Subject: Ladderback dining chair for our flat-pack range

Hello,

We sell home furniture flat-packed and need an armless ladderback dining chair for kitchens and dining rooms. We expect to sell 20,000 a year. The customer puts it together at home with one key that we pack and an ordinary cross-head screwdriver. Parts that look alike must be interchangeable, because people mix them up.

It goes with tables 730 to 760 mm high, so the sitting surface should lie between 430 and 480 mm above the floor. The seat should be at least 370 mm wide at the front and 350 mm deep, wipe clean, and be comfortable through a long meal without a cushion. Overall, please stay within 470 mm wide, so that two fit side by side, 580 mm deep and 1,000 mm high. One person should be able to lift it with one hand: 7.5 kg at most.

Sitters weigh up to 90 kg. They drop onto the seat, lean back hard (allow 400 N on the middle of the back) and rest their heels on the front rung with about 200 N. The chair gets dragged about by the top of its back. It must not rock on a flat floor, and it should last ten years of daily meals. If joints work loose, the customer must be able to tighten them.

Our homes are heated: very dry in winter, damp in summer. The chair must not split or jam because of that.

We don't want to see fasteners when the chair stands in a room.

Please send us your proposal.

Regards

# The design

**What the sitter does to it**

A 90 kg sitter weighs 883 N. I size for 1,000 N on the seat, and for 1.5 times that without yielding. For leaning back I take 450 N instead of 400.

The leaning load rules the chair. Each side frame gets 225 N about 715 mm above the floor, so its joints at seat level share at most 225 × 0.715 = 161 N·m. Sitting down is mild by comparison.

**What is glued and what the customer bolts**

A fully glued chair has the best joints but cannot ship flat. A chair that comes wholly apart puts bolts into the slat ends. In a slat 12 mm thick, an 8 mm bolt hole leaves 2 mm of wood a side. So the back is glued at the factory as one frame: two posts, three slats, a rail at seat level and the rear stretcher. The seat is screwed to its own frame, 64 mm thick in all. The customer gets these two, two front legs and five loose stretchers.

Everything wooden is beech, and all but the dowels is stained and lacquered. It is hard enough for threaded inserts and bends well in steam.

**The corner that comes apart**

I could bolt straight through each leg into the apron ends, but the heads would show, and bolts from two faces would cross inside the leg. Instead, a block sits across the inside of each corner of the seat frame, and two M6 bolts run through it at 45° into inserts in the leg's cut-away inner corner. They pull the leg against both apron ends. A gap of about 19 mm stays between block and leg, so the whole pull goes into the aprons.

At the back, two bolts at 30° go through each rear block and the rear apron into each post, and two shorter ones go into the rear rail. All ten bolts take the same 4 mm key. At 3 N·m a bolt pulls about 3 / (0.2 × 0.006) = 2,500 N.

A joint opens when the moment beats the bolts' pull times their lever to the apron's edge:
- Post: 5,000 N × cos 30° × 21 mm = 91 N·m.
- Leg: 5,000 N × cos 45° × 25.5 mm = 90 N·m.

Neither holds 161 N·m alone; together they hold 181. So post and leg must turn together, which is the job of the side stretchers.

The rear bolts also hang the seat on the back frame. They press with 4 × 2,500 × cos 30° + 2 × 2,500 = 13.7 kN. With friction of 0.3 that holds about 4 kN, against 1,000 N even if the sitter perches at the very back.

**Five rods that can't be mixed up**

A rod that sits dry in its socket can only push. A 3.5 × 40 screw, slanted up through each end from the underside, lets it pull as well and stops it turning. The heads face the floor, out of sight, but for those in the upper side rods.

With every socket 15 mm deep, the loose rods would need three lengths: about 362, 364 and 370 mm. Customers would swap them. I make all five 370 mm and let the legs' sockets take up the difference, at 15.5 to 23.3 mm deep. The ends are parallel and bear on flat socket floors.

Heels at mid-span give 200 × 334 / 4 = 16,700 N·mm. On a plain 17.8 mm rod, with 554 mm³, that is 30 MPa, and beech breaks at around 100 MPa. But someone of 90 kg who stands on the rung gives 883 × 334 / 4 = 73,700 N·mm, or 133 MPa, and breaks it. So all five rods are turned on a lathe, 25 mm thick in the middle: 73,700 N·mm on 1,530 mm³ is 48 MPa. The ends stay 17.8 mm thick for 40 mm, which clears the sockets and the screw heads, and the next 60 mm taper. A foot on the taper makes about 40 MPa.

With their screws straight underneath, the upper side rods would leave only about 140 mm, measured along the screws' 35° slant, before the lower ones, and an ordinary screwdriver is about 200 mm long. So the upper rods and their pilot holes are turned 30° inward. The rods are 99 mm apart in height and the lower ones lie 2 mm further in, so the screwdriver passes 99 × sin 30° - 2 = 48 mm from a lower rod's middle. Less the rod's 12.5 mm, that leaves 35 mm for half of a 32 mm handle and the fingers.

**Posts, legs and slats**

Posts and legs are 30 mm thick and about 39 mm deep at the seat. Straight ones would stand on a base about 410 mm long. Sweeping the front feet forward and the rear feet back makes it about 470 mm, which helps against tipping. The posts also sweep back above the seat for the sitter's back. All this takes 521 mm of the 580 allowed.

At 20,000 a year I rout these shapes on a CNC machine from planed blanks lying flat. That asks for one thickness and gentle curves, so that the grain isn't cut short. The tightest face radius is 900 mm, at the front feet.

The slats bow back by 18 mm. Sawn from solid, the grain would run out across a 12 mm section. I steam-bend moulded strip instead and shape the arched top edge afterwards. The middle slat spans 328 mm: 450 × 328 / 4 = 36,900 N·mm on about 1,070 mm³ is 34 MPa. Each end goes 16 mm into its post at full section, so no shoulders need cutting.

**A solid seat that moves**

A woven seat is light but doesn't wipe clean. I choose a 20 mm panel of glued strips with a saddle up to 6 mm deep. The strips run from front to back, so the panel swells sideways, by an estimated 1.7% between dry and damp. One screw in the middle of the front apron keeps it centred. Four in the side aprons sit in 8 mm holes that give their 4 mm shanks 2 mm each way, and they need about 1.5 if the factory fits the panel midway between dry and damp.

The seat rests on the aprons and the tops of the front legs. Aprons are moulded to 20 × 44 mm, cut to length, shaped to fit at the rear corners and drilled in jigs. With the full 1,000 N at its middle, the front one sees 1,000 × 334 / 4 = 83,500 N·mm on 5,000 mm³ beside its screw hole, or 17 MPa. The corner blocks are mitred from strip. Bolts, inserts, washers, screws and dowels are bought in standard sizes.

**Putting it together**

At the factory, slats, rail and rear stretcher are glued into one post, the other post is added, and the inserts are driven. Aprons and blocks are glued and screwed in a jig, and the seat is screwed on from below.

At home, the seat frame goes onto the back frame by a locating dowel, and the six rear bolts are started. Four rods go into the posts. The fifth goes between the legs, not quite home, because the side rods converge toward the back and close the legs up as they slide on. With the leg bolts started, the chair stands on a flat floor. Play in the bolt holes lets the feet settle, the bolts are tightened, and the ten rod screws go in last. The customer turns each rod until the screw's tip finds its pilot hole.

**Check against the brief**

- Sitting height 430 to 480 mm: met. It is 456 mm at the front and about 443 at the lowest point, as the seat leans back 1.5° and is saddled.
- Seat 370 × 350 mm: met, 419 × 398.
- Overall 470 × 580 × 1,000 mm: met, 422 × 521 × 881.
- 7.5 kg: to be weighed. The model comes to an estimated 6.8 kg.
- 90 kg sitter: met by calculation for a steady load. The front apron is worst, at 25 MPa under 1,500 N. Dropping onto the seat is to be tested.
- 400 N on the back: to be tested. The joints see 143 N·m a side against 181, but only if the side rods make post and leg share it and the bolts keep 143 / 181 = 79% of their pull. The rods may see up to 700 N, an estimate, and their screws' hold isn't proven.
- 200 N of heels: met, 16,700 N·mm on 1,530 mm³, or 11 MPa. Standing on the rung gives 48 MPa.
- One key and an ordinary screwdriver: met. With the upper side rods turned inward, the screwdriver has 35 mm beside the lower ones.
- Interchangeable parts: met for the rods, missed for the front legs, which are handed. Legs that fit either side would show spare sockets, so I ask the buyer: will a marked right and left do?
- Wipe clean: met, with a solid lacquered seat.
- Retightening: met for the joints that the customer makes, missed for the glued back, which can't be tightened. The slats are too thin for bolts, so I ask the buyer whether glue will do there. At the seat frame's glued corners only the screws can be tightened.
- No fasteners in view: met for a standing chair, but for the upper side rods. As these are turned inward, their screw heads may show from across the room, which is to be checked on a first chair. If they do, they need caps, which the model lacks.
- Seasonal movement: met for the seat, on the estimated swelling and a panel fitted midway; the joints are to be tested.
- No rocking, dragging by the top slat, comfort and ten years' use: to be tested.

These weak spots stay open. The washers press on the blocks with 2,500 / 204 = 12 MPa, where 8 to 10 is comfortable, so they bed in at first; lock washers make up only part of that. Each pair of bolts needs a shared steel plate instead, and each short bolt a wider washer. The leg inserts stand only 19 mm apart and 16 mm from the top, because the aprons are 44 mm high. One edge of a bolted joint unloads well before it opens, so the bolts will want retightening now and then. A front foot pushed inward opens its own joint at 65 N·m, about 157 N at the floor, before the other leg helps through the front rod. Higher aprons would part the inserts and give this joint a longer lever, so their height has to be settled. The posts' turned faces leave the side rods only 12 mm of socket on one side; if the test on the back loosens them, the sockets must be deeper and the rods longer. The upper side rods' screws end only about 4.5 mm inside the legs' outer faces, so their pilot holes need a depth stop. The feet are bare lacquered wood and will wear, so they need glides, which aren't in the model yet.

I won't release the model that follows before the buyer has answered on the legs and the glue and these weak spots are closed.

design.py (build123d, millimetres) builds the pieces and their assembly, and ends with product, the parts list, where each made piece names the folder of its shop programs. Its other words: joins: how the copies of a body hold; order: each copy with the way it comes from, and how far; carries: the load of its use; yearly: how many are made in a year; spec: the ratings, loads, sizes and flows of such a product.

FILE: design.py
"""Ladder-back dining chair, sold flat: a glued back frame, a seat on its frame, two bolted legs and five screwed stretchers."""
import math

from build123d import *


WOOD = "beech"
STAIN = "#e6a274 stained beech"  # sanding, honey stain, sealer and satin lacquer, taken as one coat
RAKE = 1.5  # the chair leans back on its feet; all sizes are square to the seat, y from the legs' front faces
EDGE_R = 3  # legs and posts

SEAT_TOP, SEAT_T, SEAT_W, SEAT_D, SEAT_NOSE = 456, 20, 419, 398, 20
SEAT_FRONT_R, SEAT_REAR_R, SEAT_BOW_R, SEAT_EDGE_R = 20, 48, 1000, 2
SADDLE_X = (0, 45, 90, 135, 175, 215)
SADDLE = {-25: (1.5, 2.5, 3.5, 2.5, 0, 0), 60: (2.5, 4, 5, 3.5, 0.5, 0), 150: (5, 5.5, 5.5, 3.5, 0.5, 0),
          240: (6, 6, 5, 2.5, 0, 0), 320: (3, 2.5, 1.5, 0.5, 0, 0), 390: (0, 0, 0, 0, 0, 0)}

APRON_H, APRON_T, APRON_R = 44, 20, 2
APRON_Z = SEAT_TOP - SEAT_T - APRON_H / 2
FRONT_INSET, SIDE_INSET, SIDE_ANGLE = 4, 2, 4.5
SIDE_END_Y, SIDE_END_R = 346, 20  # where a side apron starts to round off under the seat's corner, and the radius
REBATE_X, REBATE_R = 160, 6.5  # the rear apron's ends lie in rebates of the side aprons
RAIL_H, RAIL_T, RAIL_DROP = 60, 30, 1  # the rear rail, and the gap in which the seat slides over it
RAIL_DOWEL_Y, RAIL_ROWS = 21, (-28, -1)  # its dowels enter each post below and between the inserts

LEG_X, LEG_T, LEG_D = 167, 30, 39  # LEG_X: the inner face
LEG_FRONT, LEG_REAR = (250, 900), (290, 1150)  # where each face starts to sweep forward, and its radius
FLAT, FLAT_END, FLAT_R = 12, 388, 60  # the flat for the inserts on the inner corner, and its run-out

POST_X, POST_Y, POST_T, POST_D = 157.5, 369, 30, 39  # POST_X, POST_Y: the middle of the front face, at APRON_Z
TOE, SPLAY = 15, 2  # each post is turned to face the sitter, and leans outward
POST_TOP, POST_FOOT = 478.5, -404  # heights on the post count from APRON_Z
POST_UPPER, POST_LOWER, POST_REAR = (25, 1850), (-90, 1600), (-40, 2400)  # where each sweep starts, and its radius
CROWN_FRONT_R, CROWN_REAR_R = 21, 15

SLAT_T, SLAT_R, SLAT_BOW = 12, 4, 18
SLATS = {"top": (435, 13, 49, 20), "middle": (301, 9, 31, 17), "bottom": (175, 5, 31, 16)}  # height on the post, lean, end height, arch
TENON = 16  # each end goes into its post at full section
BOW_END, ARCH_END = (10, 60), (7, 30)  # how far from a post the steam-bent bow and the arch meet the straight end, and their blends
PLAY = 0.1  # off the slats, for glue
GLUE_ROOM = 0.5  # under the ends of the slats and the rear stretcher, so that the rail sets the back's width

ROD_D, FRONT_ROD_Z, REAR_ROD_Z, SIDE_ROD_Z = 18, 274, 269, (307, 208)
ROD_L = 370  # one rod serves the front and all four side places: the legs' sockets take up the difference
SOCKET, SIDE_ROD_OUT = 15, 1.5  # how deep a rod goes into a post, and how far off the post's middle a side rod enters
SOCKET_REACH = 26  # each socket is cut from this far above its floor, clear of the wood
ROD_PLAY, ROD_CHAMFER = 0.2, 1.5  # the ends are parallel; the chamfer leads in, and the end bears on the socket's flat floor
ROD_MIDDLE, ROD_TAPER = 25, (40, 100)  # the loose rods are thicker in the middle, and taper between these distances from each end
ROD_HEAD_IN, ROD_HEAD_DOWN, ROD_SLANT = 27, 5, 35  # a screw runs up through each end from the underside, and draws it home
ROD_SCREW_D, ROD_SCREW, ROD_SCREW_HOLE, ROD_PILOT, ROD_RECESS = 3.5, 40, 4, 2.5, 7.5
SIDE_ROD_TURN = (30, 0)  # the upper side rods are turned inward, so that a screwdriver clears the lower ones

BLOCK_T = {"front": 30, "rear": 25}  # the corner blocks are as high as the aprons
BLOCK_GRIP = 16  # the wood under each screw's head
FRONT_BOLT_ANGLE, REAR_BOLT_ANGLE, REAR_BOLT_IN = 45, 30, 4
SCREW_ROWS, POST_ROWS, LEG_ROWS = (-10, 10), (-13, 11), (-13, 6)  # heights from APRON_Z; the legs' bolts stand low, away from the end grain
RAIL_BOLT_X = 65
BOLT_D, BOLT_HOLE, LONG_BOLT, SHORT_BOLT = 6, 8, 70, 40  # M6 furniture connector bolts, tightened to 3 N m
BOLT_HEAD, BOLT_HEAD_H, BOLT_SHANK, BOLT_THREAD, BOLT_KEY = 14.5, 2, 5.3, 30, 4
WASHER_D, WASHER_T, LOCK_D, LOCK_T = 18, 1.6, 11.8, 1.6  # ISO 7093 large washer and DIN 127 B lock washer
INSERT_L, INSERT_D, INSERT_LEAD, INSERT_DRIVE = 20, 10, 2.5, 4  # slim M6 insert for hardwood that cuts its own thread, and its socket's depth
INSERT_HOLE, INSERT_DEPTH, INSERT_SINK = 8, 22, 2  # the posts' inserts go in at a slant, so they are sunk
ENGAGED = 2 * BOLT_D  # the least thread that a bolt takes in an insert
SCREW_D, SCREW_HEAD, SCREW_HOLE, SCREW_PILOT, BLOCK_SCREW, SEAT_SCREW = 4, 8, 4.5, 2.8, 35, 60
SEAT_SCREW_Y, SEAT_HOLE = (70, 265), 8  # along each side apron from the leg; oversize, so that the seat can swell and shrink
SEAT_WASHER_D, SEAT_WASHER_T = 16, 1.2  # at the sides they lie flush with the aprons' inner faces
DOWEL_D, DOWEL_L, DOWEL_DEPTH = 8, 30, 16
GUIDE_HOLE = 8.5  # the seat frame's dowel slides dry into the rail

X, Y, Z = Vector(1, 0, 0), Vector(0, 1, 0), Vector(0, 0, 1)
DOWN = (Align.CENTER, Align.CENTER, Align.MAX)
UP = (Align.CENTER, Align.CENTER, Align.MIN)
BEHIND = Rot(180, 0, 0)  # turns a place to face the other way


def facing(point, way):
    """The mouth of a hole: z points out of it."""
    return Plane(point, z_dir=way).location


def level(point, way):
    """The mouth of a level socket: z points out of it, y up."""
    return Plane(point, x_dir=Z.cross(way), z_dir=way).location


def left(place):
    """The mirror image of a place on the chair's right side."""
    p, r = place.position, place.orientation
    return Location((-p.X, p.Y, p.Z), (r.X, -r.Y, -r.Z))


def both(places):
    return [*places, *map(left, places)]


def within(piece, places):
    """Places on the chair, as seen from a piece."""
    return [piece.inverse() * place for place in places]


def sweep_at(height, start, radius):
    """How far a swept face has left the upright."""
    return radius - math.sqrt(radius ** 2 - (height - start) ** 2)


def post_front(height):
    return sweep_at(height, *POST_UPPER) if height > POST_UPPER[0] else sweep_at(min(height, POST_LOWER[0]), *POST_LOWER)


def post_rear(height):
    return POST_D + sweep_at(height, *POST_REAR)


def post_inside(height):
    """The middle of the right post's inner face."""
    return (POST * Pos(-POST_T / 2, (post_front(height) + post_rear(height)) / 2, height)).position


def cross(place, plane):
    """Where the z axis of a place meets a plane."""
    return Location(Axis(place).intersect(plane), place.orientation)


# Where the pieces of the right side stand
CHAIR = Rot(-RAKE, 0, 0)
POST = Pos(POST_X, POST_Y, APRON_Z) * Rot(0, 0, -TOE) * Rot(0, SPLAY, 0)
LEG = Pos(LEG_X + LEG_T / 2, 0, 0)
SIDE_APRON = Pos(LEG_X + LEG_T - SIDE_INSET, LEG_D, APRON_Z) * Rot(0, 0, SIDE_ANGLE) * Pos(-APRON_T / 2, 0, 0)
FRONT_APRON = Pos(0, FRONT_INSET + APRON_T / 2, APRON_Z)
RAIL_Y = POST_Y + POST_T / 2 * math.sin(math.radians(TOE))
REAR_APRON = Pos(0, RAIL_Y - APRON_T / 2, APRON_Z)
RAIL = Pos(0, RAIL_Y + RAIL_T / 2, SEAT_TOP - SEAT_T - RAIL_DROP - RAIL_H / 2)
SEAT = Pos(0, 0, SEAT_TOP - SEAT_T)
SLAT = {name: Pos(0, post_inside(h).Y, post_inside(h).Z) * Rot(-lean, 0, 0) for name, (h, lean, _, _) in SLATS.items()}

# Faces that meet, each with its normal
POST_FACE = Plane(POST * Rot(90, 0, 0))
POST_INNER = Plane(POST * Pos(-POST_T / 2, 0, 0) * Rot(0, -90, 0))
SIDE_INNER = Plane(SIDE_APRON * Pos(-APRON_T / 2, 0, 0) * Rot(0, -90, 0))
LEG_BACK = Plane((0, LEG_D, 0), z_dir=Y)
FRONT_INNER = Plane((0, FRONT_INSET + APRON_T, 0), z_dir=Y)
REAR_INNER = Plane((0, RAIL_Y - APRON_T, 0), z_dir=-Y)

# Bolted corners: z runs along the bolts, from the leg or post into the seat frame; a block's origin is on its inner face
LEG_FLAT = Pos(LEG_X + FLAT / 2, LEG_D - FLAT / 2, APRON_Z) * Rot(0, 0, FRONT_BOLT_ANGLE) * Rot(-90, 0, 0)
POST_BOLTS = POST * Rot(0, -SPLAY, 0) * Pos(-REAR_BOLT_IN, 0, 0) * Rot(0, 0, TOE - REAR_BOLT_ANGLE) * Rot(90, 0, 0)
GRIP = LONG_BOLT - LOCK_T - WASHER_T - INSERT_SINK - INSERT_DRIVE - ENGAGED
BLOCKS = {"front": (LEG_FLAT * Pos(0, 0, GRIP), FRONT_INNER), "rear": (POST_BOLTS * Pos(0, 0, GRIP), REAR_INNER)}


def pair(place, rows):
    return [Pos(0, 0, z) * place for z in rows]


def block_screws(corner, apron):
    """The heads of the two screws that go from a block into the apron with that inner face."""
    block = Plane(BLOCKS[corner][0])
    entry = Axis(block.origin - block.z_dir * BLOCK_GRIP, block.x_dir).intersect(apron)
    return pair(facing(entry, block.z_dir) * Pos(0, 0, BLOCK_GRIP), SCREW_ROWS)


MOUTHS = {"front": pair(LEG_FLAT, LEG_ROWS), "rear": pair(POST_BOLTS, POST_ROWS)}  # of the inserts' holes
RAIL_BOLTS = both([facing((RAIL_BOLT_X, RAIL_Y, APRON_Z), -Y)])
GUIDE_DOWEL = facing((0, RAIL_Y, APRON_Z), -Y)
RAIL_DOWELS = [cross(p, POST_INNER) for p in pair(facing((0, RAIL_Y + RAIL_DOWEL_Y, APRON_Z), -X), RAIL_ROWS)]
MIDDLE_HOLE = facing((0, 0, -APRON_H / 2), -Z)  # in the front apron: its screw keeps the seat centred
SIDE_HOLES = [facing(((SEAT_WASHER_D - APRON_T) / 2, y, -APRON_H / 2), -Z) for y in SEAT_SCREW_Y]
SEAT_SCREWS = [FRONT_APRON * MIDDLE_HOLE, *both([SIDE_APRON * p for p in SIDE_HOLES])]

# Stretchers: each place is the end of a rod, home in its socket
REAR_SOCKET = facing(post_inside(REAR_ROD_Z - APRON_Z), -X)
REAR_ROD_L = 2 * (REAR_SOCKET.position.X + SOCKET)
SEATED, FAR_END = Pos(0, 0, -SOCKET), Pos(0, 0, ROD_L) * Rot(0, 180, 0)
FRONT_END = level((ROD_L / 2, LEG_D / 2, FRONT_ROD_Z), -X)
POST_ENDS = [level((POST * Pos(SIDE_ROD_OUT, post_front(z - APRON_Z), z - APRON_Z)).position, -Y.rotate(Axis.Z, SIDE_ANGLE)) * SEATED * Rot(0, 0, -turn) for z, turn in zip(SIDE_ROD_Z, SIDE_ROD_TURN)]
LEG_ENDS = [FRONT_END, *(p * FAR_END for p in POST_ENDS)]
ROD_HEAD = Pos(0, -ROD_HEAD_DOWN, ROD_HEAD_IN) * Rot(ROD_SLANT, 0, 0)  # its screw's head, as seen from an end
ROD_HEADS = [ROD_HEAD, FAR_END * ROD_HEAD]
RODS = [*both(POST_ENDS), FRONT_END]
ROD_SCREWS = [rod * head for rod in RODS for head in ROD_HEADS]


def point_of(d):
    """The length of a twist drill's point."""
    return d / 2 / math.tan(math.radians(118 / 2))


def sockets(piece, ends):
    """The flat-bottomed sockets for these ends of rods."""
    return within(piece, [p * Pos(0, 0, SOCKET_REACH) for p in ends])


def rod_pilots(piece, ends):
    """The pilots for the screws in these ends of rods."""
    return within(piece, [p * ROD_HEAD * Pos(0, 0, -ROD_SCREW / 2) for p in ends]), ROD_PILOT, ROD_SCREW / 2 - 1


def pilots(piece, corner, apron):
    """Where a block's screws enter an apron."""
    return within(piece, [p * Pos(0, 0, -BLOCK_GRIP) for p in block_screws(corner, apron)])


# The drilled holes of each piece: places, diameter, depth
THROUGH = 2  # a drill runs this far past the far face
PILOT = SCREW_PILOT, BLOCK_SCREW - BLOCK_GRIP - 1
POST_SOCKETS, LEG_SOCKETS = sockets(POST, POST_ENDS), sockets(LEG, LEG_ENDS)
POST_HOLES = [rod_pilots(POST, POST_ENDS), (within(POST, MOUTHS["rear"]), INSERT_HOLE, INSERT_SINK + INSERT_DEPTH)]
POST_DOWELS = (within(POST, RAIL_DOWELS), DOWEL_D, DOWEL_DEPTH)
LEG_HOLES = [rod_pilots(LEG, LEG_ENDS), (within(LEG, MOUTHS["front"]), INSERT_HOLE, INSERT_DEPTH)]
RAIL_HOLES = [(within(RAIL, both([p * BEHIND for p in RAIL_DOWELS])), DOWEL_D, DOWEL_DEPTH), (within(RAIL, [GUIDE_DOWEL]), GUIDE_HOLE, DOWEL_DEPTH),
              (within(RAIL, RAIL_BOLTS), INSERT_HOLE, INSERT_DEPTH)]
FRONT_APRON_HOLES = [(both(pilots(FRONT_APRON, "front", FRONT_INNER)), *PILOT), ([MIDDLE_HOLE], SCREW_HOLE, APRON_H + THROUGH)]
SIDE_APRON_HOLES = [(pilots(SIDE_APRON, corner, SIDE_INNER), *PILOT) for corner in BLOCKS] + [(SIDE_HOLES, SEAT_HOLE, APRON_H + THROUGH)]
REAR_APRON_HOLES = [(both(pilots(REAR_APRON, "rear", REAR_INNER)), *PILOT), (within(REAR_APRON, [GUIDE_DOWEL * BEHIND]), DOWEL_D, APRON_T + THROUGH),
                    (within(REAR_APRON, [p * BEHIND for p in RAIL_BOLTS + both(MOUTHS["rear"])]), BOLT_HOLE, APRON_T + BOLT_HOLE)]
BLOCK_HOLES = {corner: (within(BLOCKS[corner][0], [p * Pos(0, 0, GRIP) for p in mouths]), BOLT_HOLE, BLOCK_T[corner] + THROUGH) for corner, mouths in MOUTHS.items()}
BLOCK_SINKS = {corner: within(place, block_screws(corner, SIDE_INNER) + block_screws(corner, apron)) for corner, (place, apron) in BLOCKS.items()}
ROD_HOLES = [([p * Pos(0, 0, ROD_D / 2) for p in ROD_HEADS], ROD_RECESS, ROD_D / 2), (ROD_HEADS, ROD_SCREW_HOLE, ROD_HEAD_IN + ROD_SCREW_HOLE)]
SEAT_BITE = SEAT_SCREW - SEAT_WASHER_T - APRON_H
SEAT_PILOTS = (within(SEAT, [p * Pos(0, 0, -APRON_H) for p in SEAT_SCREWS]), SCREW_PILOT, SEAT_BITE - 1)


def drill(*holes):
    for places, d, depth in holes:
        with Locations(*places):
            Hole(d / 2, depth)
            with Locations((0, 0, -depth)):
                Cone(0, d / 2, point_of(d), align=DOWN, mode=Mode.SUBTRACT)


def local(piece, plane):
    """A plane on the chair, as seen from a piece."""
    return Plane(piece.inverse() * plane.location)


def post_outline():
    """Seen from the side: x to the rear, y up."""
    with BuildSketch() as outline:
        with BuildLine():
            knee, hip = (0, POST_LOWER[0]), (0, POST_UPPER[0])
            toe, heel, front, rear = [(face(h), h) for h in (POST_FOOT, POST_TOP) for face in (post_front, post_rear)]
            Line(knee, hip)
            RadiusArc(hip, front, POST_UPPER[1])
            Line(front, rear)
            RadiusArc(heel, rear, POST_REAR[1])
            Line(heel, toe)
            RadiusArc(toe, knee, POST_LOWER[1])
        make_face()
        for end, radius in ((front, CROWN_FRONT_R), (rear, CROWN_REAR_R), (toe, 2 * EDGE_R), (heel, 2 * EDGE_R)):
            fillet(outline.vertices().sort_by_distance(end)[0], radius)
    return outline.sketch


def mortise(name):
    with BuildSketch() as outline:
        RectangleRounded(SLAT_T, SLATS[name][2], SLAT_R)
    return outline.sketch


def mortise_floor(name):
    """The floor of a slat's mortise in the right post; y runs up the slat."""
    return POST.inverse() * SLAT[name] * Plane.YZ.offset(post_inside(SLATS[name][0]).X + TENON + GLUE_ROOM).location


def make_post_right():
    with BuildPart() as post:
        with BuildSketch(Plane.YZ):
            add(post_outline())
        extrude(amount=POST_T / 2, both=True)
        fillet(post.faces().filter_by(Axis.X).edges(), EDGE_R)
        split(bisect_by=local(CHAIR * POST, Plane.XY))  # the sole
        for name in SLATS:
            with BuildSketch(mortise_floor(name)):
                add(mortise(name))
            extrude(amount=-POST_T, mode=Mode.SUBTRACT)
        with Locations(POST.inverse() * REAR_SOCKET):
            Hole(ROD_D / 2, SOCKET + GLUE_ROOM)
        with Locations(*POST_SOCKETS):
            Hole(ROD_D / 2, SOCKET_REACH)
        drill(POST_DOWELS, *POST_HOLES)
    return post.part


def make_post_left():
    return mirror(make_post_right(), Plane.YZ)


def slat_line(name, rise, run, blend, base=0):
    """A bow or an arch from end to end of a slat, which runs out straight into the posts."""
    face = post_inside(SLATS[name][0]).X
    with BuildLine() as line:
        Line((-face - TENON, base), (-face + run, base))
        ThreePointArc((-face + run, base), (0, base + rise), (face - run, base))
        Line((face - run, base), (face + TENON, base))
    return line.wire().fillet_2d(blend, line.vertices().sort_by(Axis.X)[1:3])


def slat_bow(name):
    return slat_line(name, SLAT_BOW, *BOW_END)


def slat_arch(name):
    _, _, end, arch = SLATS[name]
    return slat_line(name, arch, *ARCH_END, (end - PLAY) / 2)


def make_slat(name):
    _, _, end, arch = SLATS[name]
    half, top, bow = (end - PLAY) / 2, slat_arch(name), slat_bow(name)
    with BuildPart() as slat:
        with BuildSketch(Plane.XZ):
            with BuildLine():
                add(top)
                Polyline(top @ 0, ((top @ 0).X, -half), ((top @ 1).X, -half), top @ 1)
            make_face()
        extrude(amount=SLAT_BOW + SLAT_T, both=True)
        with BuildSketch():
            with BuildLine():
                add(bow)
                offset(amount=(SLAT_T - PLAY) / 2)
            make_face()
        extrude(amount=end + arch, both=True, mode=Mode.INTERSECT)
        fillet(slat.edges().filter_by(lambda e: abs((e % 0.5).X) > 0.5), SLAT_R)
    return slat.part


def make_top_slat():
    return make_slat("top")


def make_middle_slat():
    return make_slat("middle")


def make_bottom_slat():
    return make_slat("bottom")


def leg_outline():
    """Seen from the side: x to the rear, y up."""
    top, front, rear = SEAT_TOP - SEAT_T, (0, LEG_FRONT[0]), (LEG_D, LEG_REAR[0])
    toe, heel = [(y, y * math.tan(math.radians(RAKE))) for y in (-sweep_at(0, *LEG_FRONT), LEG_D - sweep_at(0, *LEG_REAR))]
    with BuildSketch() as outline:
        with BuildLine():
            Polyline(front, (0, top), (LEG_D, top), rear)
            TangentArc(rear, heel, tangent=(0, -1))
            Line(heel, toe)
            TangentArc(front, toe, tangent=(0, -1))
        make_face()
        fillet(outline.vertices().sort_by(Axis.Y)[:2], EDGE_R + 1)
    return outline.sketch


def flat_outline():
    """What is cut off the inner corner: x down the leg from APRON_Z, y out of the flat."""
    with BuildSketch() as outline:
        with Locations((APRON_Z - FLAT_END, FLAT_R)):
            Circle(FLAT_R)
            Rectangle(2 * FLAT_R, 2 * FLAT_R, align=(Align.MAX, Align.CENTER))
    return outline.sketch


FLAT_PLANE = Plane((LEG.inverse() * LEG_FLAT).position, x_dir=-Z, z_dir=Plane(LEG_FLAT).x_dir)


def make_leg_right():
    with BuildPart() as leg:
        with BuildSketch(Plane.YZ):
            add(leg_outline())
        extrude(amount=LEG_T / 2, both=True)
        fillet(leg.faces().filter_by(Axis.X).edges() - leg.edges().group_by(Axis.Z)[-1], EDGE_R)
        with BuildSketch(FLAT_PLANE):
            add(flat_outline())
        extrude(amount=FLAT, both=True, mode=Mode.SUBTRACT)
        with Locations(*LEG_SOCKETS):
            Hole(ROD_D / 2, SOCKET_REACH)
        drill(*LEG_HOLES)
    return leg.part


def make_leg_left():
    return mirror(make_leg_right(), Plane.YZ)


def make_rear_rail():
    with BuildPart() as rail:
        with BuildSketch(Plane.YZ):
            RectangleRounded(RAIL_T, RAIL_H, APRON_R)
        extrude(amount=POST_X + POST_T)
        split(bisect_by=local(RAIL, POST_INNER))
        mirror(about=Plane.YZ)
        drill(*RAIL_HOLES)
    return rail.part


def make_front_apron():
    with BuildPart() as apron:
        with BuildSketch(Plane.YZ):
            RectangleRounded(APRON_T, APRON_H, APRON_R)
        extrude(amount=LEG_X, both=True)
        drill(*FRONT_APRON_HOLES)
    return apron.part

def rear_apron_outline():
    """Seen from above: round corners for the rebates, and a bevel against each post."""
    with BuildSketch() as outline:
        Rectangle(2 * REBATE_X, APRON_T)
        fillet(outline.vertices().group_by(Axis.Y)[0], REBATE_R)
        for face in both([POST_FACE.location]):
            split(bisect_by=local(REAR_APRON, Plane(face)))
    return outline.sketch


def make_rear_apron():
    with BuildPart() as apron:
        with BuildSketch(Plane.YZ):
            RectangleRounded(APRON_T, APRON_H, APRON_R)
        extrude(amount=REBATE_X, both=True)
        extrude(rear_apron_outline(), amount=APRON_H, both=True, mode=Mode.INTERSECT)
        drill(*REAR_APRON_HOLES)
    return apron.part


def side_apron_outline():
    """Seen from above: it butts on the leg; its rear end is rounded off, and rebated for the rear apron."""
    with BuildSketch() as outline:
        with Locations((APRON_T / 2, SIDE_END_Y - LEG_D + SIDE_END_R)):
            RectangleRounded(3 * SIDE_END_R, 2 * POST_Y, SIDE_END_R, align=(Align.MAX, Align.MAX))
        Rectangle(APRON_T, 2 * POST_Y, mode=Mode.INTERSECT)
        split(bisect_by=local(SIDE_APRON, LEG_BACK))
        with Locations(SIDE_APRON.inverse() * REAR_APRON * Pos(0, -APRON_T / 2)):
            RectangleRounded(2 * REBATE_X, 2 * APRON_T, REBATE_R, align=(Align.CENTER, Align.MIN), mode=Mode.SUBTRACT)
    return outline.sketch

def is_round_end(edge):
    return edge.geom_type == GeomType.CIRCLE and math.isclose(edge.radius, SIDE_END_R)


def make_side_apron():
    with BuildPart() as apron:
        extrude(side_apron_outline(), amount=APRON_H / 2, both=True)
        fillet(apron.faces().filter_by(Axis.Z).edges().filter_by(lambda e: e.length > SIDE_END_Y / 2 or is_round_end(e)), APRON_R)
        drill(*SIDE_APRON_HOLES)
    return apron.part


def make_block(corner):
    place, apron = BLOCKS[corner]
    with BuildPart() as block:
        Box(POST_X + POST_T, APRON_H, BLOCK_T[corner], align=DOWN)
        for face in (SIDE_INNER, apron):
            split(bisect_by=local(place, face))
        drill(BLOCK_HOLES[corner])
        with Locations(*BLOCK_SINKS[corner]):
            CounterSinkHole(SCREW_HOLE / 2, SCREW_HEAD / 2, counter_sink_angle=90)
    return block.part


def make_front_block_right():
    return make_block("front")


def make_front_block_left():
    return mirror(make_block("front"), Plane.YZ)


def make_rear_block_right():
    return make_block("rear")


def make_rear_block_left():
    return mirror(make_block("rear"), Plane.YZ)


def seat_outline():
    slope = math.radians(SIDE_ANGLE)
    corner = Vector(SEAT_W / 2 + SEAT_FRONT_R * (math.tan(math.pi / 4 + slope / 2) - 1), -SEAT_NOSE)
    with BuildSketch() as outline:
        with Locations((0, -SEAT_NOSE)):
            Trapezoid(2 * corner.X, SEAT_W, 90 - SIDE_ANGLE, align=(Align.CENTER, Align.MIN))
        with Locations((0, SEAT_D - SEAT_NOSE - SEAT_BOW_R)):
            Circle(SEAT_BOW_R, mode=Mode.INTERSECT)
        fillet(outline.vertices().sort_by(Axis.Y)[-2:], SEAT_REAR_R)
        fillet(outline.vertices().sort_by(Axis.Y)[:2], SEAT_FRONT_R)
    return outline.sketch


def saddle():
    """The body whose top is the sitting surface."""
    with BuildPart() as body:
        for y, depths in SADDLE.items():
            with BuildSketch(Plane.XZ.offset(-y)):
                with BuildLine():
                    top = sorted({(side * x, SEAT_T - depth) for x, depth in zip(SADDLE_X, depths) for side in (1, -1)})
                    Spline(top, tangents=((1, 0), (1, 0)))
                    Polyline(top[0], (top[0][0], -1), (top[-1][0], -1), top[-1])
                make_face()
        loft()
    return body.part


def make_seat():
    # A panel of edge-glued strips that run from front to back, drawn as one board
    with BuildPart() as seat:
        extrude(seat_outline(), amount=2 * SEAT_T)
        add(saddle(), mode=Mode.INTERSECT)
        fillet(seat.faces().sort_by(SortBy.AREA)[-2:].edges(), SEAT_EDGE_R)
        drill(SEAT_PILOTS)
    return seat.part


def make_rod(length):
    with BuildPart() as rod:
        Cylinder((ROD_D - ROD_PLAY) / 2, length, align=UP)
        chamfer(rod.edges().filter_by(GeomType.CIRCLE), ROD_CHAMFER)
    return rod.part


def make_rear_stretcher():
    return make_rod(REAR_ROD_L)


def make_stretcher():
    end, middle = (ROD_D - ROD_PLAY) / 2, ROD_MIDDLE / 2
    half = [(end - ROD_CHAMFER, 0), (end, ROD_CHAMFER), (end, ROD_TAPER[0]), (middle, ROD_TAPER[1])]
    with BuildPart() as rod:
        with BuildSketch(Plane.XZ):
            Polygon((0, 0), *half, *[(r, ROD_L - z) for r, z in reversed(half)], (0, ROD_L), align=None)
        revolve(axis=Axis.Z)
        drill(*ROD_HOLES)
    return rod.part


def make_bolt(length):
    with BuildPart() as bolt:
        Cylinder(BOLT_HEAD / 2, BOLT_HEAD_H, align=UP)
        chamfer(bolt.edges().sort_by(Axis.Z)[-1], 0.9)
        Cylinder(BOLT_SHANK / 2, length, align=DOWN)
        with Locations((0, 0, -length)):
            Cylinder(BOLT_D / 2, BOLT_THREAD, align=UP)
        chamfer(bolt.edges().sort_by(Axis.Z)[0], 0.6)
        with BuildSketch(Plane.XY.offset(BOLT_HEAD_H)):
            RegularPolygon(BOLT_KEY / 2, 6, major_radius=False)
        extrude(amount=-2.6, mode=Mode.SUBTRACT)
    return bolt.part


def make_washer(bore, outside, thickness):
    with BuildPart() as washer:
        Cylinder(outside / 2, thickness, align=UP)
        Hole(bore / 2)
    return washer.part


def make_lock_washer():
    with BuildPart() as washer:
        Cylinder(LOCK_D / 2, LOCK_T, align=UP)
        Hole(LOCK_D / 2 - 2.5)
        with Locations(Location((LOCK_D / 2, 0, LOCK_T / 2), (30, 0, 0))):  # the slanting split
            Box(LOCK_D / 2, 0.4, 4 * LOCK_T, mode=Mode.SUBTRACT)
    return washer.part


def make_insert():
    # The coarse outer thread is drawn plain, at its crests
    with BuildPart() as insert:
        Cylinder(INSERT_D / 2, INSERT_L, align=DOWN)
        chamfer(insert.edges().group_by(Axis.Z)[0], (INSERT_D - INSERT_HOLE) / 2)
        Hole(BOLT_D / 2)
        with BuildSketch():
            RegularPolygon(3.1, 6, major_radius=False)
        extrude(amount=-INSERT_DRIVE, mode=Mode.SUBTRACT)
    return insert.part


def make_screw(d, length, head):
    """A wood screw; head is its outline, from the shank to the top."""
    top = head[-1][1]
    with BuildPart() as screw:
        with BuildSketch(Plane.XZ):
            Polygon((0, top), (0, -length), (0.15, -length), (d / 2, 1.2 * d - length), *head, align=None)
        revolve(axis=Axis.Z)
        with Locations((0, 0, top)):
            for angle in (0, 90):  # cross recess
                Box(d, 0.9, 3, rotation=(0, 0, angle), mode=Mode.SUBTRACT)
    return screw.part


def make_countersunk_screw(d, length):
    return make_screw(d, length, [(d / 2, -d / 2), (d, 0)])


def make_seat_screw():
    return make_screw(SCREW_D, SEAT_SCREW, [(SCREW_D / 2, 0), (SCREW_HEAD / 2, 0), (SCREW_HEAD / 2, 1), (2.2, 2.2)])


def make_dowel():
    with BuildPart() as dowel:
        Cylinder(DOWEL_D / 2, DOWEL_L)
        chamfer(dowel.edges().filter_by(GeomType.CIRCLE), 1)
        with PolarLocations(DOWEL_D / 2, 16):  # flutes, which let the glue out
            Cylinder(0.4, DOWEL_L, mode=Mode.SUBTRACT)
    return dowel.part


if __name__ == "__main__":
    side_apron, stretcher = make_side_apron(), make_stretcher()
    long_bolt, short_bolt, lock_washer = make_bolt(LONG_BOLT), make_bolt(SHORT_BOLT), make_lock_washer()
    washer, seat_washer = make_washer(6.4, WASHER_D, WASHER_T), make_washer(4.3, SEAT_WASHER_D, SEAT_WASHER_T)
    block_screw, rod_screw = make_countersunk_screw(SCREW_D, BLOCK_SCREW), make_countersunk_screw(ROD_SCREW_D, ROD_SCREW)
    insert, seat_screw, dowel = make_insert(), make_seat_screw(), make_dowel()
    flipped, head = Rot(0, 180, 0), Pos(0, 0, WASHER_T + LOCK_T)
    bedded = Pos(0, 0, ROD_SCREW_D - ROD_SCREW_HOLE / 2 - point_of(ROD_RECESS - ROD_SCREW_HOLE))
    inserts = both(MOUTHS["front"]) + both([p * Pos(0, 0, -INSERT_SINK) for p in MOUTHS["rear"]]) + RAIL_BOLTS
    long_seats = [p * Pos(0, 0, GRIP) for mouths in MOUTHS.values() for p in both(mouths)]
    short_seats = [p * Pos(0, 0, APRON_T) for p in RAIL_BOLTS]
    screws = [p for corner, (_, apron) in BLOCKS.items() for face in (SIDE_INNER, apron) for p in both(block_screws(corner, face))]
    assembly = Compound(children=[
        CHAIR * POST * make_post_right(),  # Post right-1
        CHAIR * left(POST) * make_post_left(),  # Post left-1
        CHAIR * SLAT["top"] * make_top_slat(),  # Top slat-1
        CHAIR * SLAT["middle"] * make_middle_slat(),  # Middle slat-1
        CHAIR * SLAT["bottom"] * make_bottom_slat(),  # Bottom slat-1
        CHAIR * RAIL * make_rear_rail(),  # Rear rail-1
        CHAIR * REAR_SOCKET * SEATED * make_rear_stretcher(),  # Rear stretcher-1
        CHAIR * SEAT * make_seat(),  # Seat-1
        CHAIR * FRONT_APRON * make_front_apron(),  # Front apron-1
        CHAIR * REAR_APRON * make_rear_apron(),  # Rear apron-1
        *[CHAIR * p * side_apron for p in (SIDE_APRON, left(SIDE_APRON) * flipped)],  # Side apron
        CHAIR * BLOCKS["front"][0] * make_front_block_right(),  # Front block right-1
        CHAIR * left(BLOCKS["front"][0]) * make_front_block_left(),  # Front block left-1
        CHAIR * BLOCKS["rear"][0] * make_rear_block_right(),  # Rear block right-1
        CHAIR * left(BLOCKS["rear"][0]) * make_rear_block_left(),  # Rear block left-1
        CHAIR * LEG * make_leg_right(),  # Leg right-1
        CHAIR * left(LEG) * make_leg_left(),  # Leg left-1
        *[CHAIR * p * stretcher for p in RODS],  # Stretcher
        *[CHAIR * p * bedded * rod_screw for p in ROD_SCREWS],  # Stretcher screw
        *[CHAIR * p * dowel for p in (*both(RAIL_DOWELS), GUIDE_DOWEL)],  # Dowel
        *[CHAIR * p * insert for p in inserts],  # Insert
        *[CHAIR * p * washer for p in long_seats + short_seats],  # Washer
        *[CHAIR * p * Pos(0, 0, WASHER_T) * lock_washer for p in long_seats + short_seats],  # Lock washer
        *[CHAIR * p * head * long_bolt for p in long_seats],  # Long bolt
        *[CHAIR * p * head * short_bolt for p in short_seats],  # Short bolt
        *[CHAIR * p * block_screw for p in screws],  # Block screw
        *[CHAIR * p * seat_washer for p in SEAT_SCREWS],  # Seat washer
        *[CHAIR * p * Pos(0, 0, SEAT_WASHER_T) * seat_screw for p in SEAT_SCREWS],  # Seat screw
    ])


def copies(name, *numbers):
    return [f"{name}-{n}" for n in numbers]


def upto(name, last):
    return copies(name, *range(1, last + 1))


def toward(place):
    """The way out of a hole, on the standing chair."""
    return list(Plane(CHAIR * place).z_dir)


def put(names, way, travel):
    return {"put": names, "from": toward(way if isinstance(way, Location) else facing((0, 0, 0), way)), "travel": travel}


def bolted(numbers, bolts, way):
    return [put(copies("Washer", *numbers), way, 10), put(copies("Lock washer", *numbers), way, 10), put(bolts, way, LONG_BOLT + 5)]


MADE = ["Post right", "Post left", "Top slat", "Middle slat", "Bottom slat", "Rear rail", "Rear stretcher", "Seat", "Front apron", "Rear apron",
        "Side apron", "Front block right", "Front block left", "Rear block right", "Rear block left", "Leg right", "Leg left", "Stretcher"]
BACK = ["Top slat-1", "Middle slat-1", "Bottom slat-1", "Rear stretcher-1", "Rear rail-1"]
CORNERS = [LEG_FLAT, left(LEG_FLAT), POST_BOLTS, left(POST_BOLTS)]

product = {
    "name": "Ladder-back dining chair",
    "yearly": 20000,
    "pieces": {
        **{name: {"folder": name.lower().replace(" ", "_"), "material": WOOD, "finish": STAIN} for name in MADE},
        "Dowel": {"bought": "wood dowel 8 x 30, beech, fluted", "material": "beech", "finish": "beech", "grams": 1},
        "Insert": {"bought": "threaded insert for hardwood, M6 x 20, 10 outside, steel", "material": "mild steel", "finish": "zinc steel", "grams": 5,
                   "threads": [{"male": False, "d": BOLT_D, "pitch": 1, "from": [0, 0, -INSERT_L], "to": [0, 0, -INSERT_DRIVE]},
                               {"male": True, "d": INSERT_D, "pitch": -INSERT_LEAD, "from": [0, 0, 0], "to": [0, 0, -INSERT_L]}]},
        "Washer": {"bought": "large or penny washer ISO7093 M6, 18 x 1.6, zinc steel", "material": "mild steel", "finish": "zinc steel", "grams": 2.8},
        "Lock washer": {"bought": "spring lock washer M6, DIN 127 B, 6.1 x 11.8 x 1.6", "material": "zinc steel", "finish": "zinc steel", "grams": 0.9},
        **{name: {"bought": f"furniture connector bolt M6 x {length}, 4 mm hex socket, zinc steel", "material": "zinc steel", "finish": "zinc steel", "grams": grams,
                  "threads": [{"male": True, "d": BOLT_D, "pitch": 1, "from": [0, 0, -length], "to": [0, 0, BOLT_THREAD - length]}]}
           for name, length, grams in (("Long bolt", LONG_BOLT, 14), ("Short bolt", SHORT_BOLT, 9))},
        "Stretcher screw": {"bought": f"WOOD {ROD_SCREW_D}x{ROD_SCREW}"},
        "Block screw": {"bought": f"WOOD 4x{BLOCK_SCREW}"},
        "Seat washer": {"bought": "large or penny washer M4, 16 x 1.2, zinc steel", "material": "mild steel", "finish": "zinc steel", "grams": 1.8},
        "Seat screw": {"bought": f"truss-head wood screw 4 x {SEAT_SCREW}", "material": "mild steel", "finish": "zinc steel", "grams": 4.5,
                       "threads": [{"male": True, "d": SCREW_D, "pitch": -1.8, "from": [0, 0, 0], "to": [0, 0, -SEAT_SCREW]}]},
    },
    "joins": [
        *[[piece, post, "glue"] for piece in BACK for post in ("Post right-1", "Post left-1")],
        *[[dowel, piece, "glue"] for dowel, post in zip(upto("Dowel", 4), 2 * ["Post right-1"] + 2 * ["Post left-1"]) for piece in ("Rear rail-1", post)],
        ["Dowel-5", "Rear apron-1", "glue"],
        *[[a, b, "glue"] for n, side in ((1, "right"), (2, "left")) for a, b in (
            (f"Front block {side}-1", "Front apron-1"), (f"Front block {side}-1", f"Side apron-{n}"),
            (f"Rear block {side}-1", "Rear apron-1"), (f"Rear block {side}-1", f"Side apron-{n}"), ("Rear apron-1", f"Side apron-{n}"))],
    ],
    "order": [  # the buyer starts every bolt by hand and tightens them last, with a 4 mm key that is not listed
        # At the factory
        {"group": "rail", "steps": [{"put": ["Rear rail-1"]}, put(copies("Dowel", 1, 2), X, 20), put(copies("Dowel", 3, 4), -X, 20)]},
        {"put": ["Post right-1"]},
        put(BACK[:4], -X, 25),
        put(["@rail"], -X, 25),
        put(["Post left-1"], -X, 30),
        put(copies("Insert", 5, 6), CORNERS[2], 30),
        put(copies("Insert", 7, 8), CORNERS[3], 30),
        put(copies("Insert", 9, 10), -Y, 30),
        {"group": "seat", "steps": [
            {"put": ["Rear apron-1"]},
            put(["Dowel-5"], Y, 20),
            put(["Side apron-1"], X, 30),
            put(["Side apron-2"], -X, 30),
            put(["Rear block right-1", "Rear block left-1", "Front block right-1", "Front block left-1"], Z, 50),
            put(["Front apron-1"], -Y, 30),
            *[put(copies("Block screw", n, n + 1, n + 4, n + 5), way, 40) for n, way in zip((1, 3, 9, 11), CORNERS)],
            put(["Seat-1"], Z, 20),
            put(upto("Seat washer", 5), -Z, 10),
            put(upto("Seat screw", 5), -Z, SEAT_SCREW + 5)]},
        *[{"group": f"{side} leg", "steps": [{"put": [f"Leg {side}-1"]}, put(copies("Insert", n, n + 1), way, 30)]}
          for side, n, way in zip(("right", "left"), (1, 3), CORNERS)],
        # At home
        put(["@seat"], -Y, 40),
        *bolted((9, 10), upto("Short bolt", 2), -Y),
        *bolted((5, 6), copies("Long bolt", 5, 6), CORNERS[2]),
        *bolted((7, 8), copies("Long bolt", 7, 8), CORNERS[3]),
        put(copies("Stretcher", 1, 2), POST_ENDS[0], 25),
        put(copies("Stretcher", 3, 4), left(POST_ENDS[0]), 25),
        {"group": "legs", "steps": [{"put": ["@right leg"]}, put(["Stretcher-5"], -X, 25), put(["@left leg"], -X, 25)]},
        put(["@legs"], -Y, 70),  # each leg follows its side rods, and so slides the last 2 mm home along the front rod
        *bolted((1, 2), copies("Long bolt", 1, 2), CORNERS[0]),
        *bolted((3, 4), copies("Long bolt", 3, 4), CORNERS[1]),
        *[put([screw], way, ROD_SCREW + 15) for screw, way in zip(upto("Stretcher screw", 10), ROD_SCREWS)],  # once the chair stands level
    ],
    "carries": [{"on": ["Seat-1"], "newtons": 1000}],
    "spec": {"size": [422, 521, 881], "loads": [{"on": "Middle slat-1", "newtons": 450, "way": [0, 1, 0]}]},
}
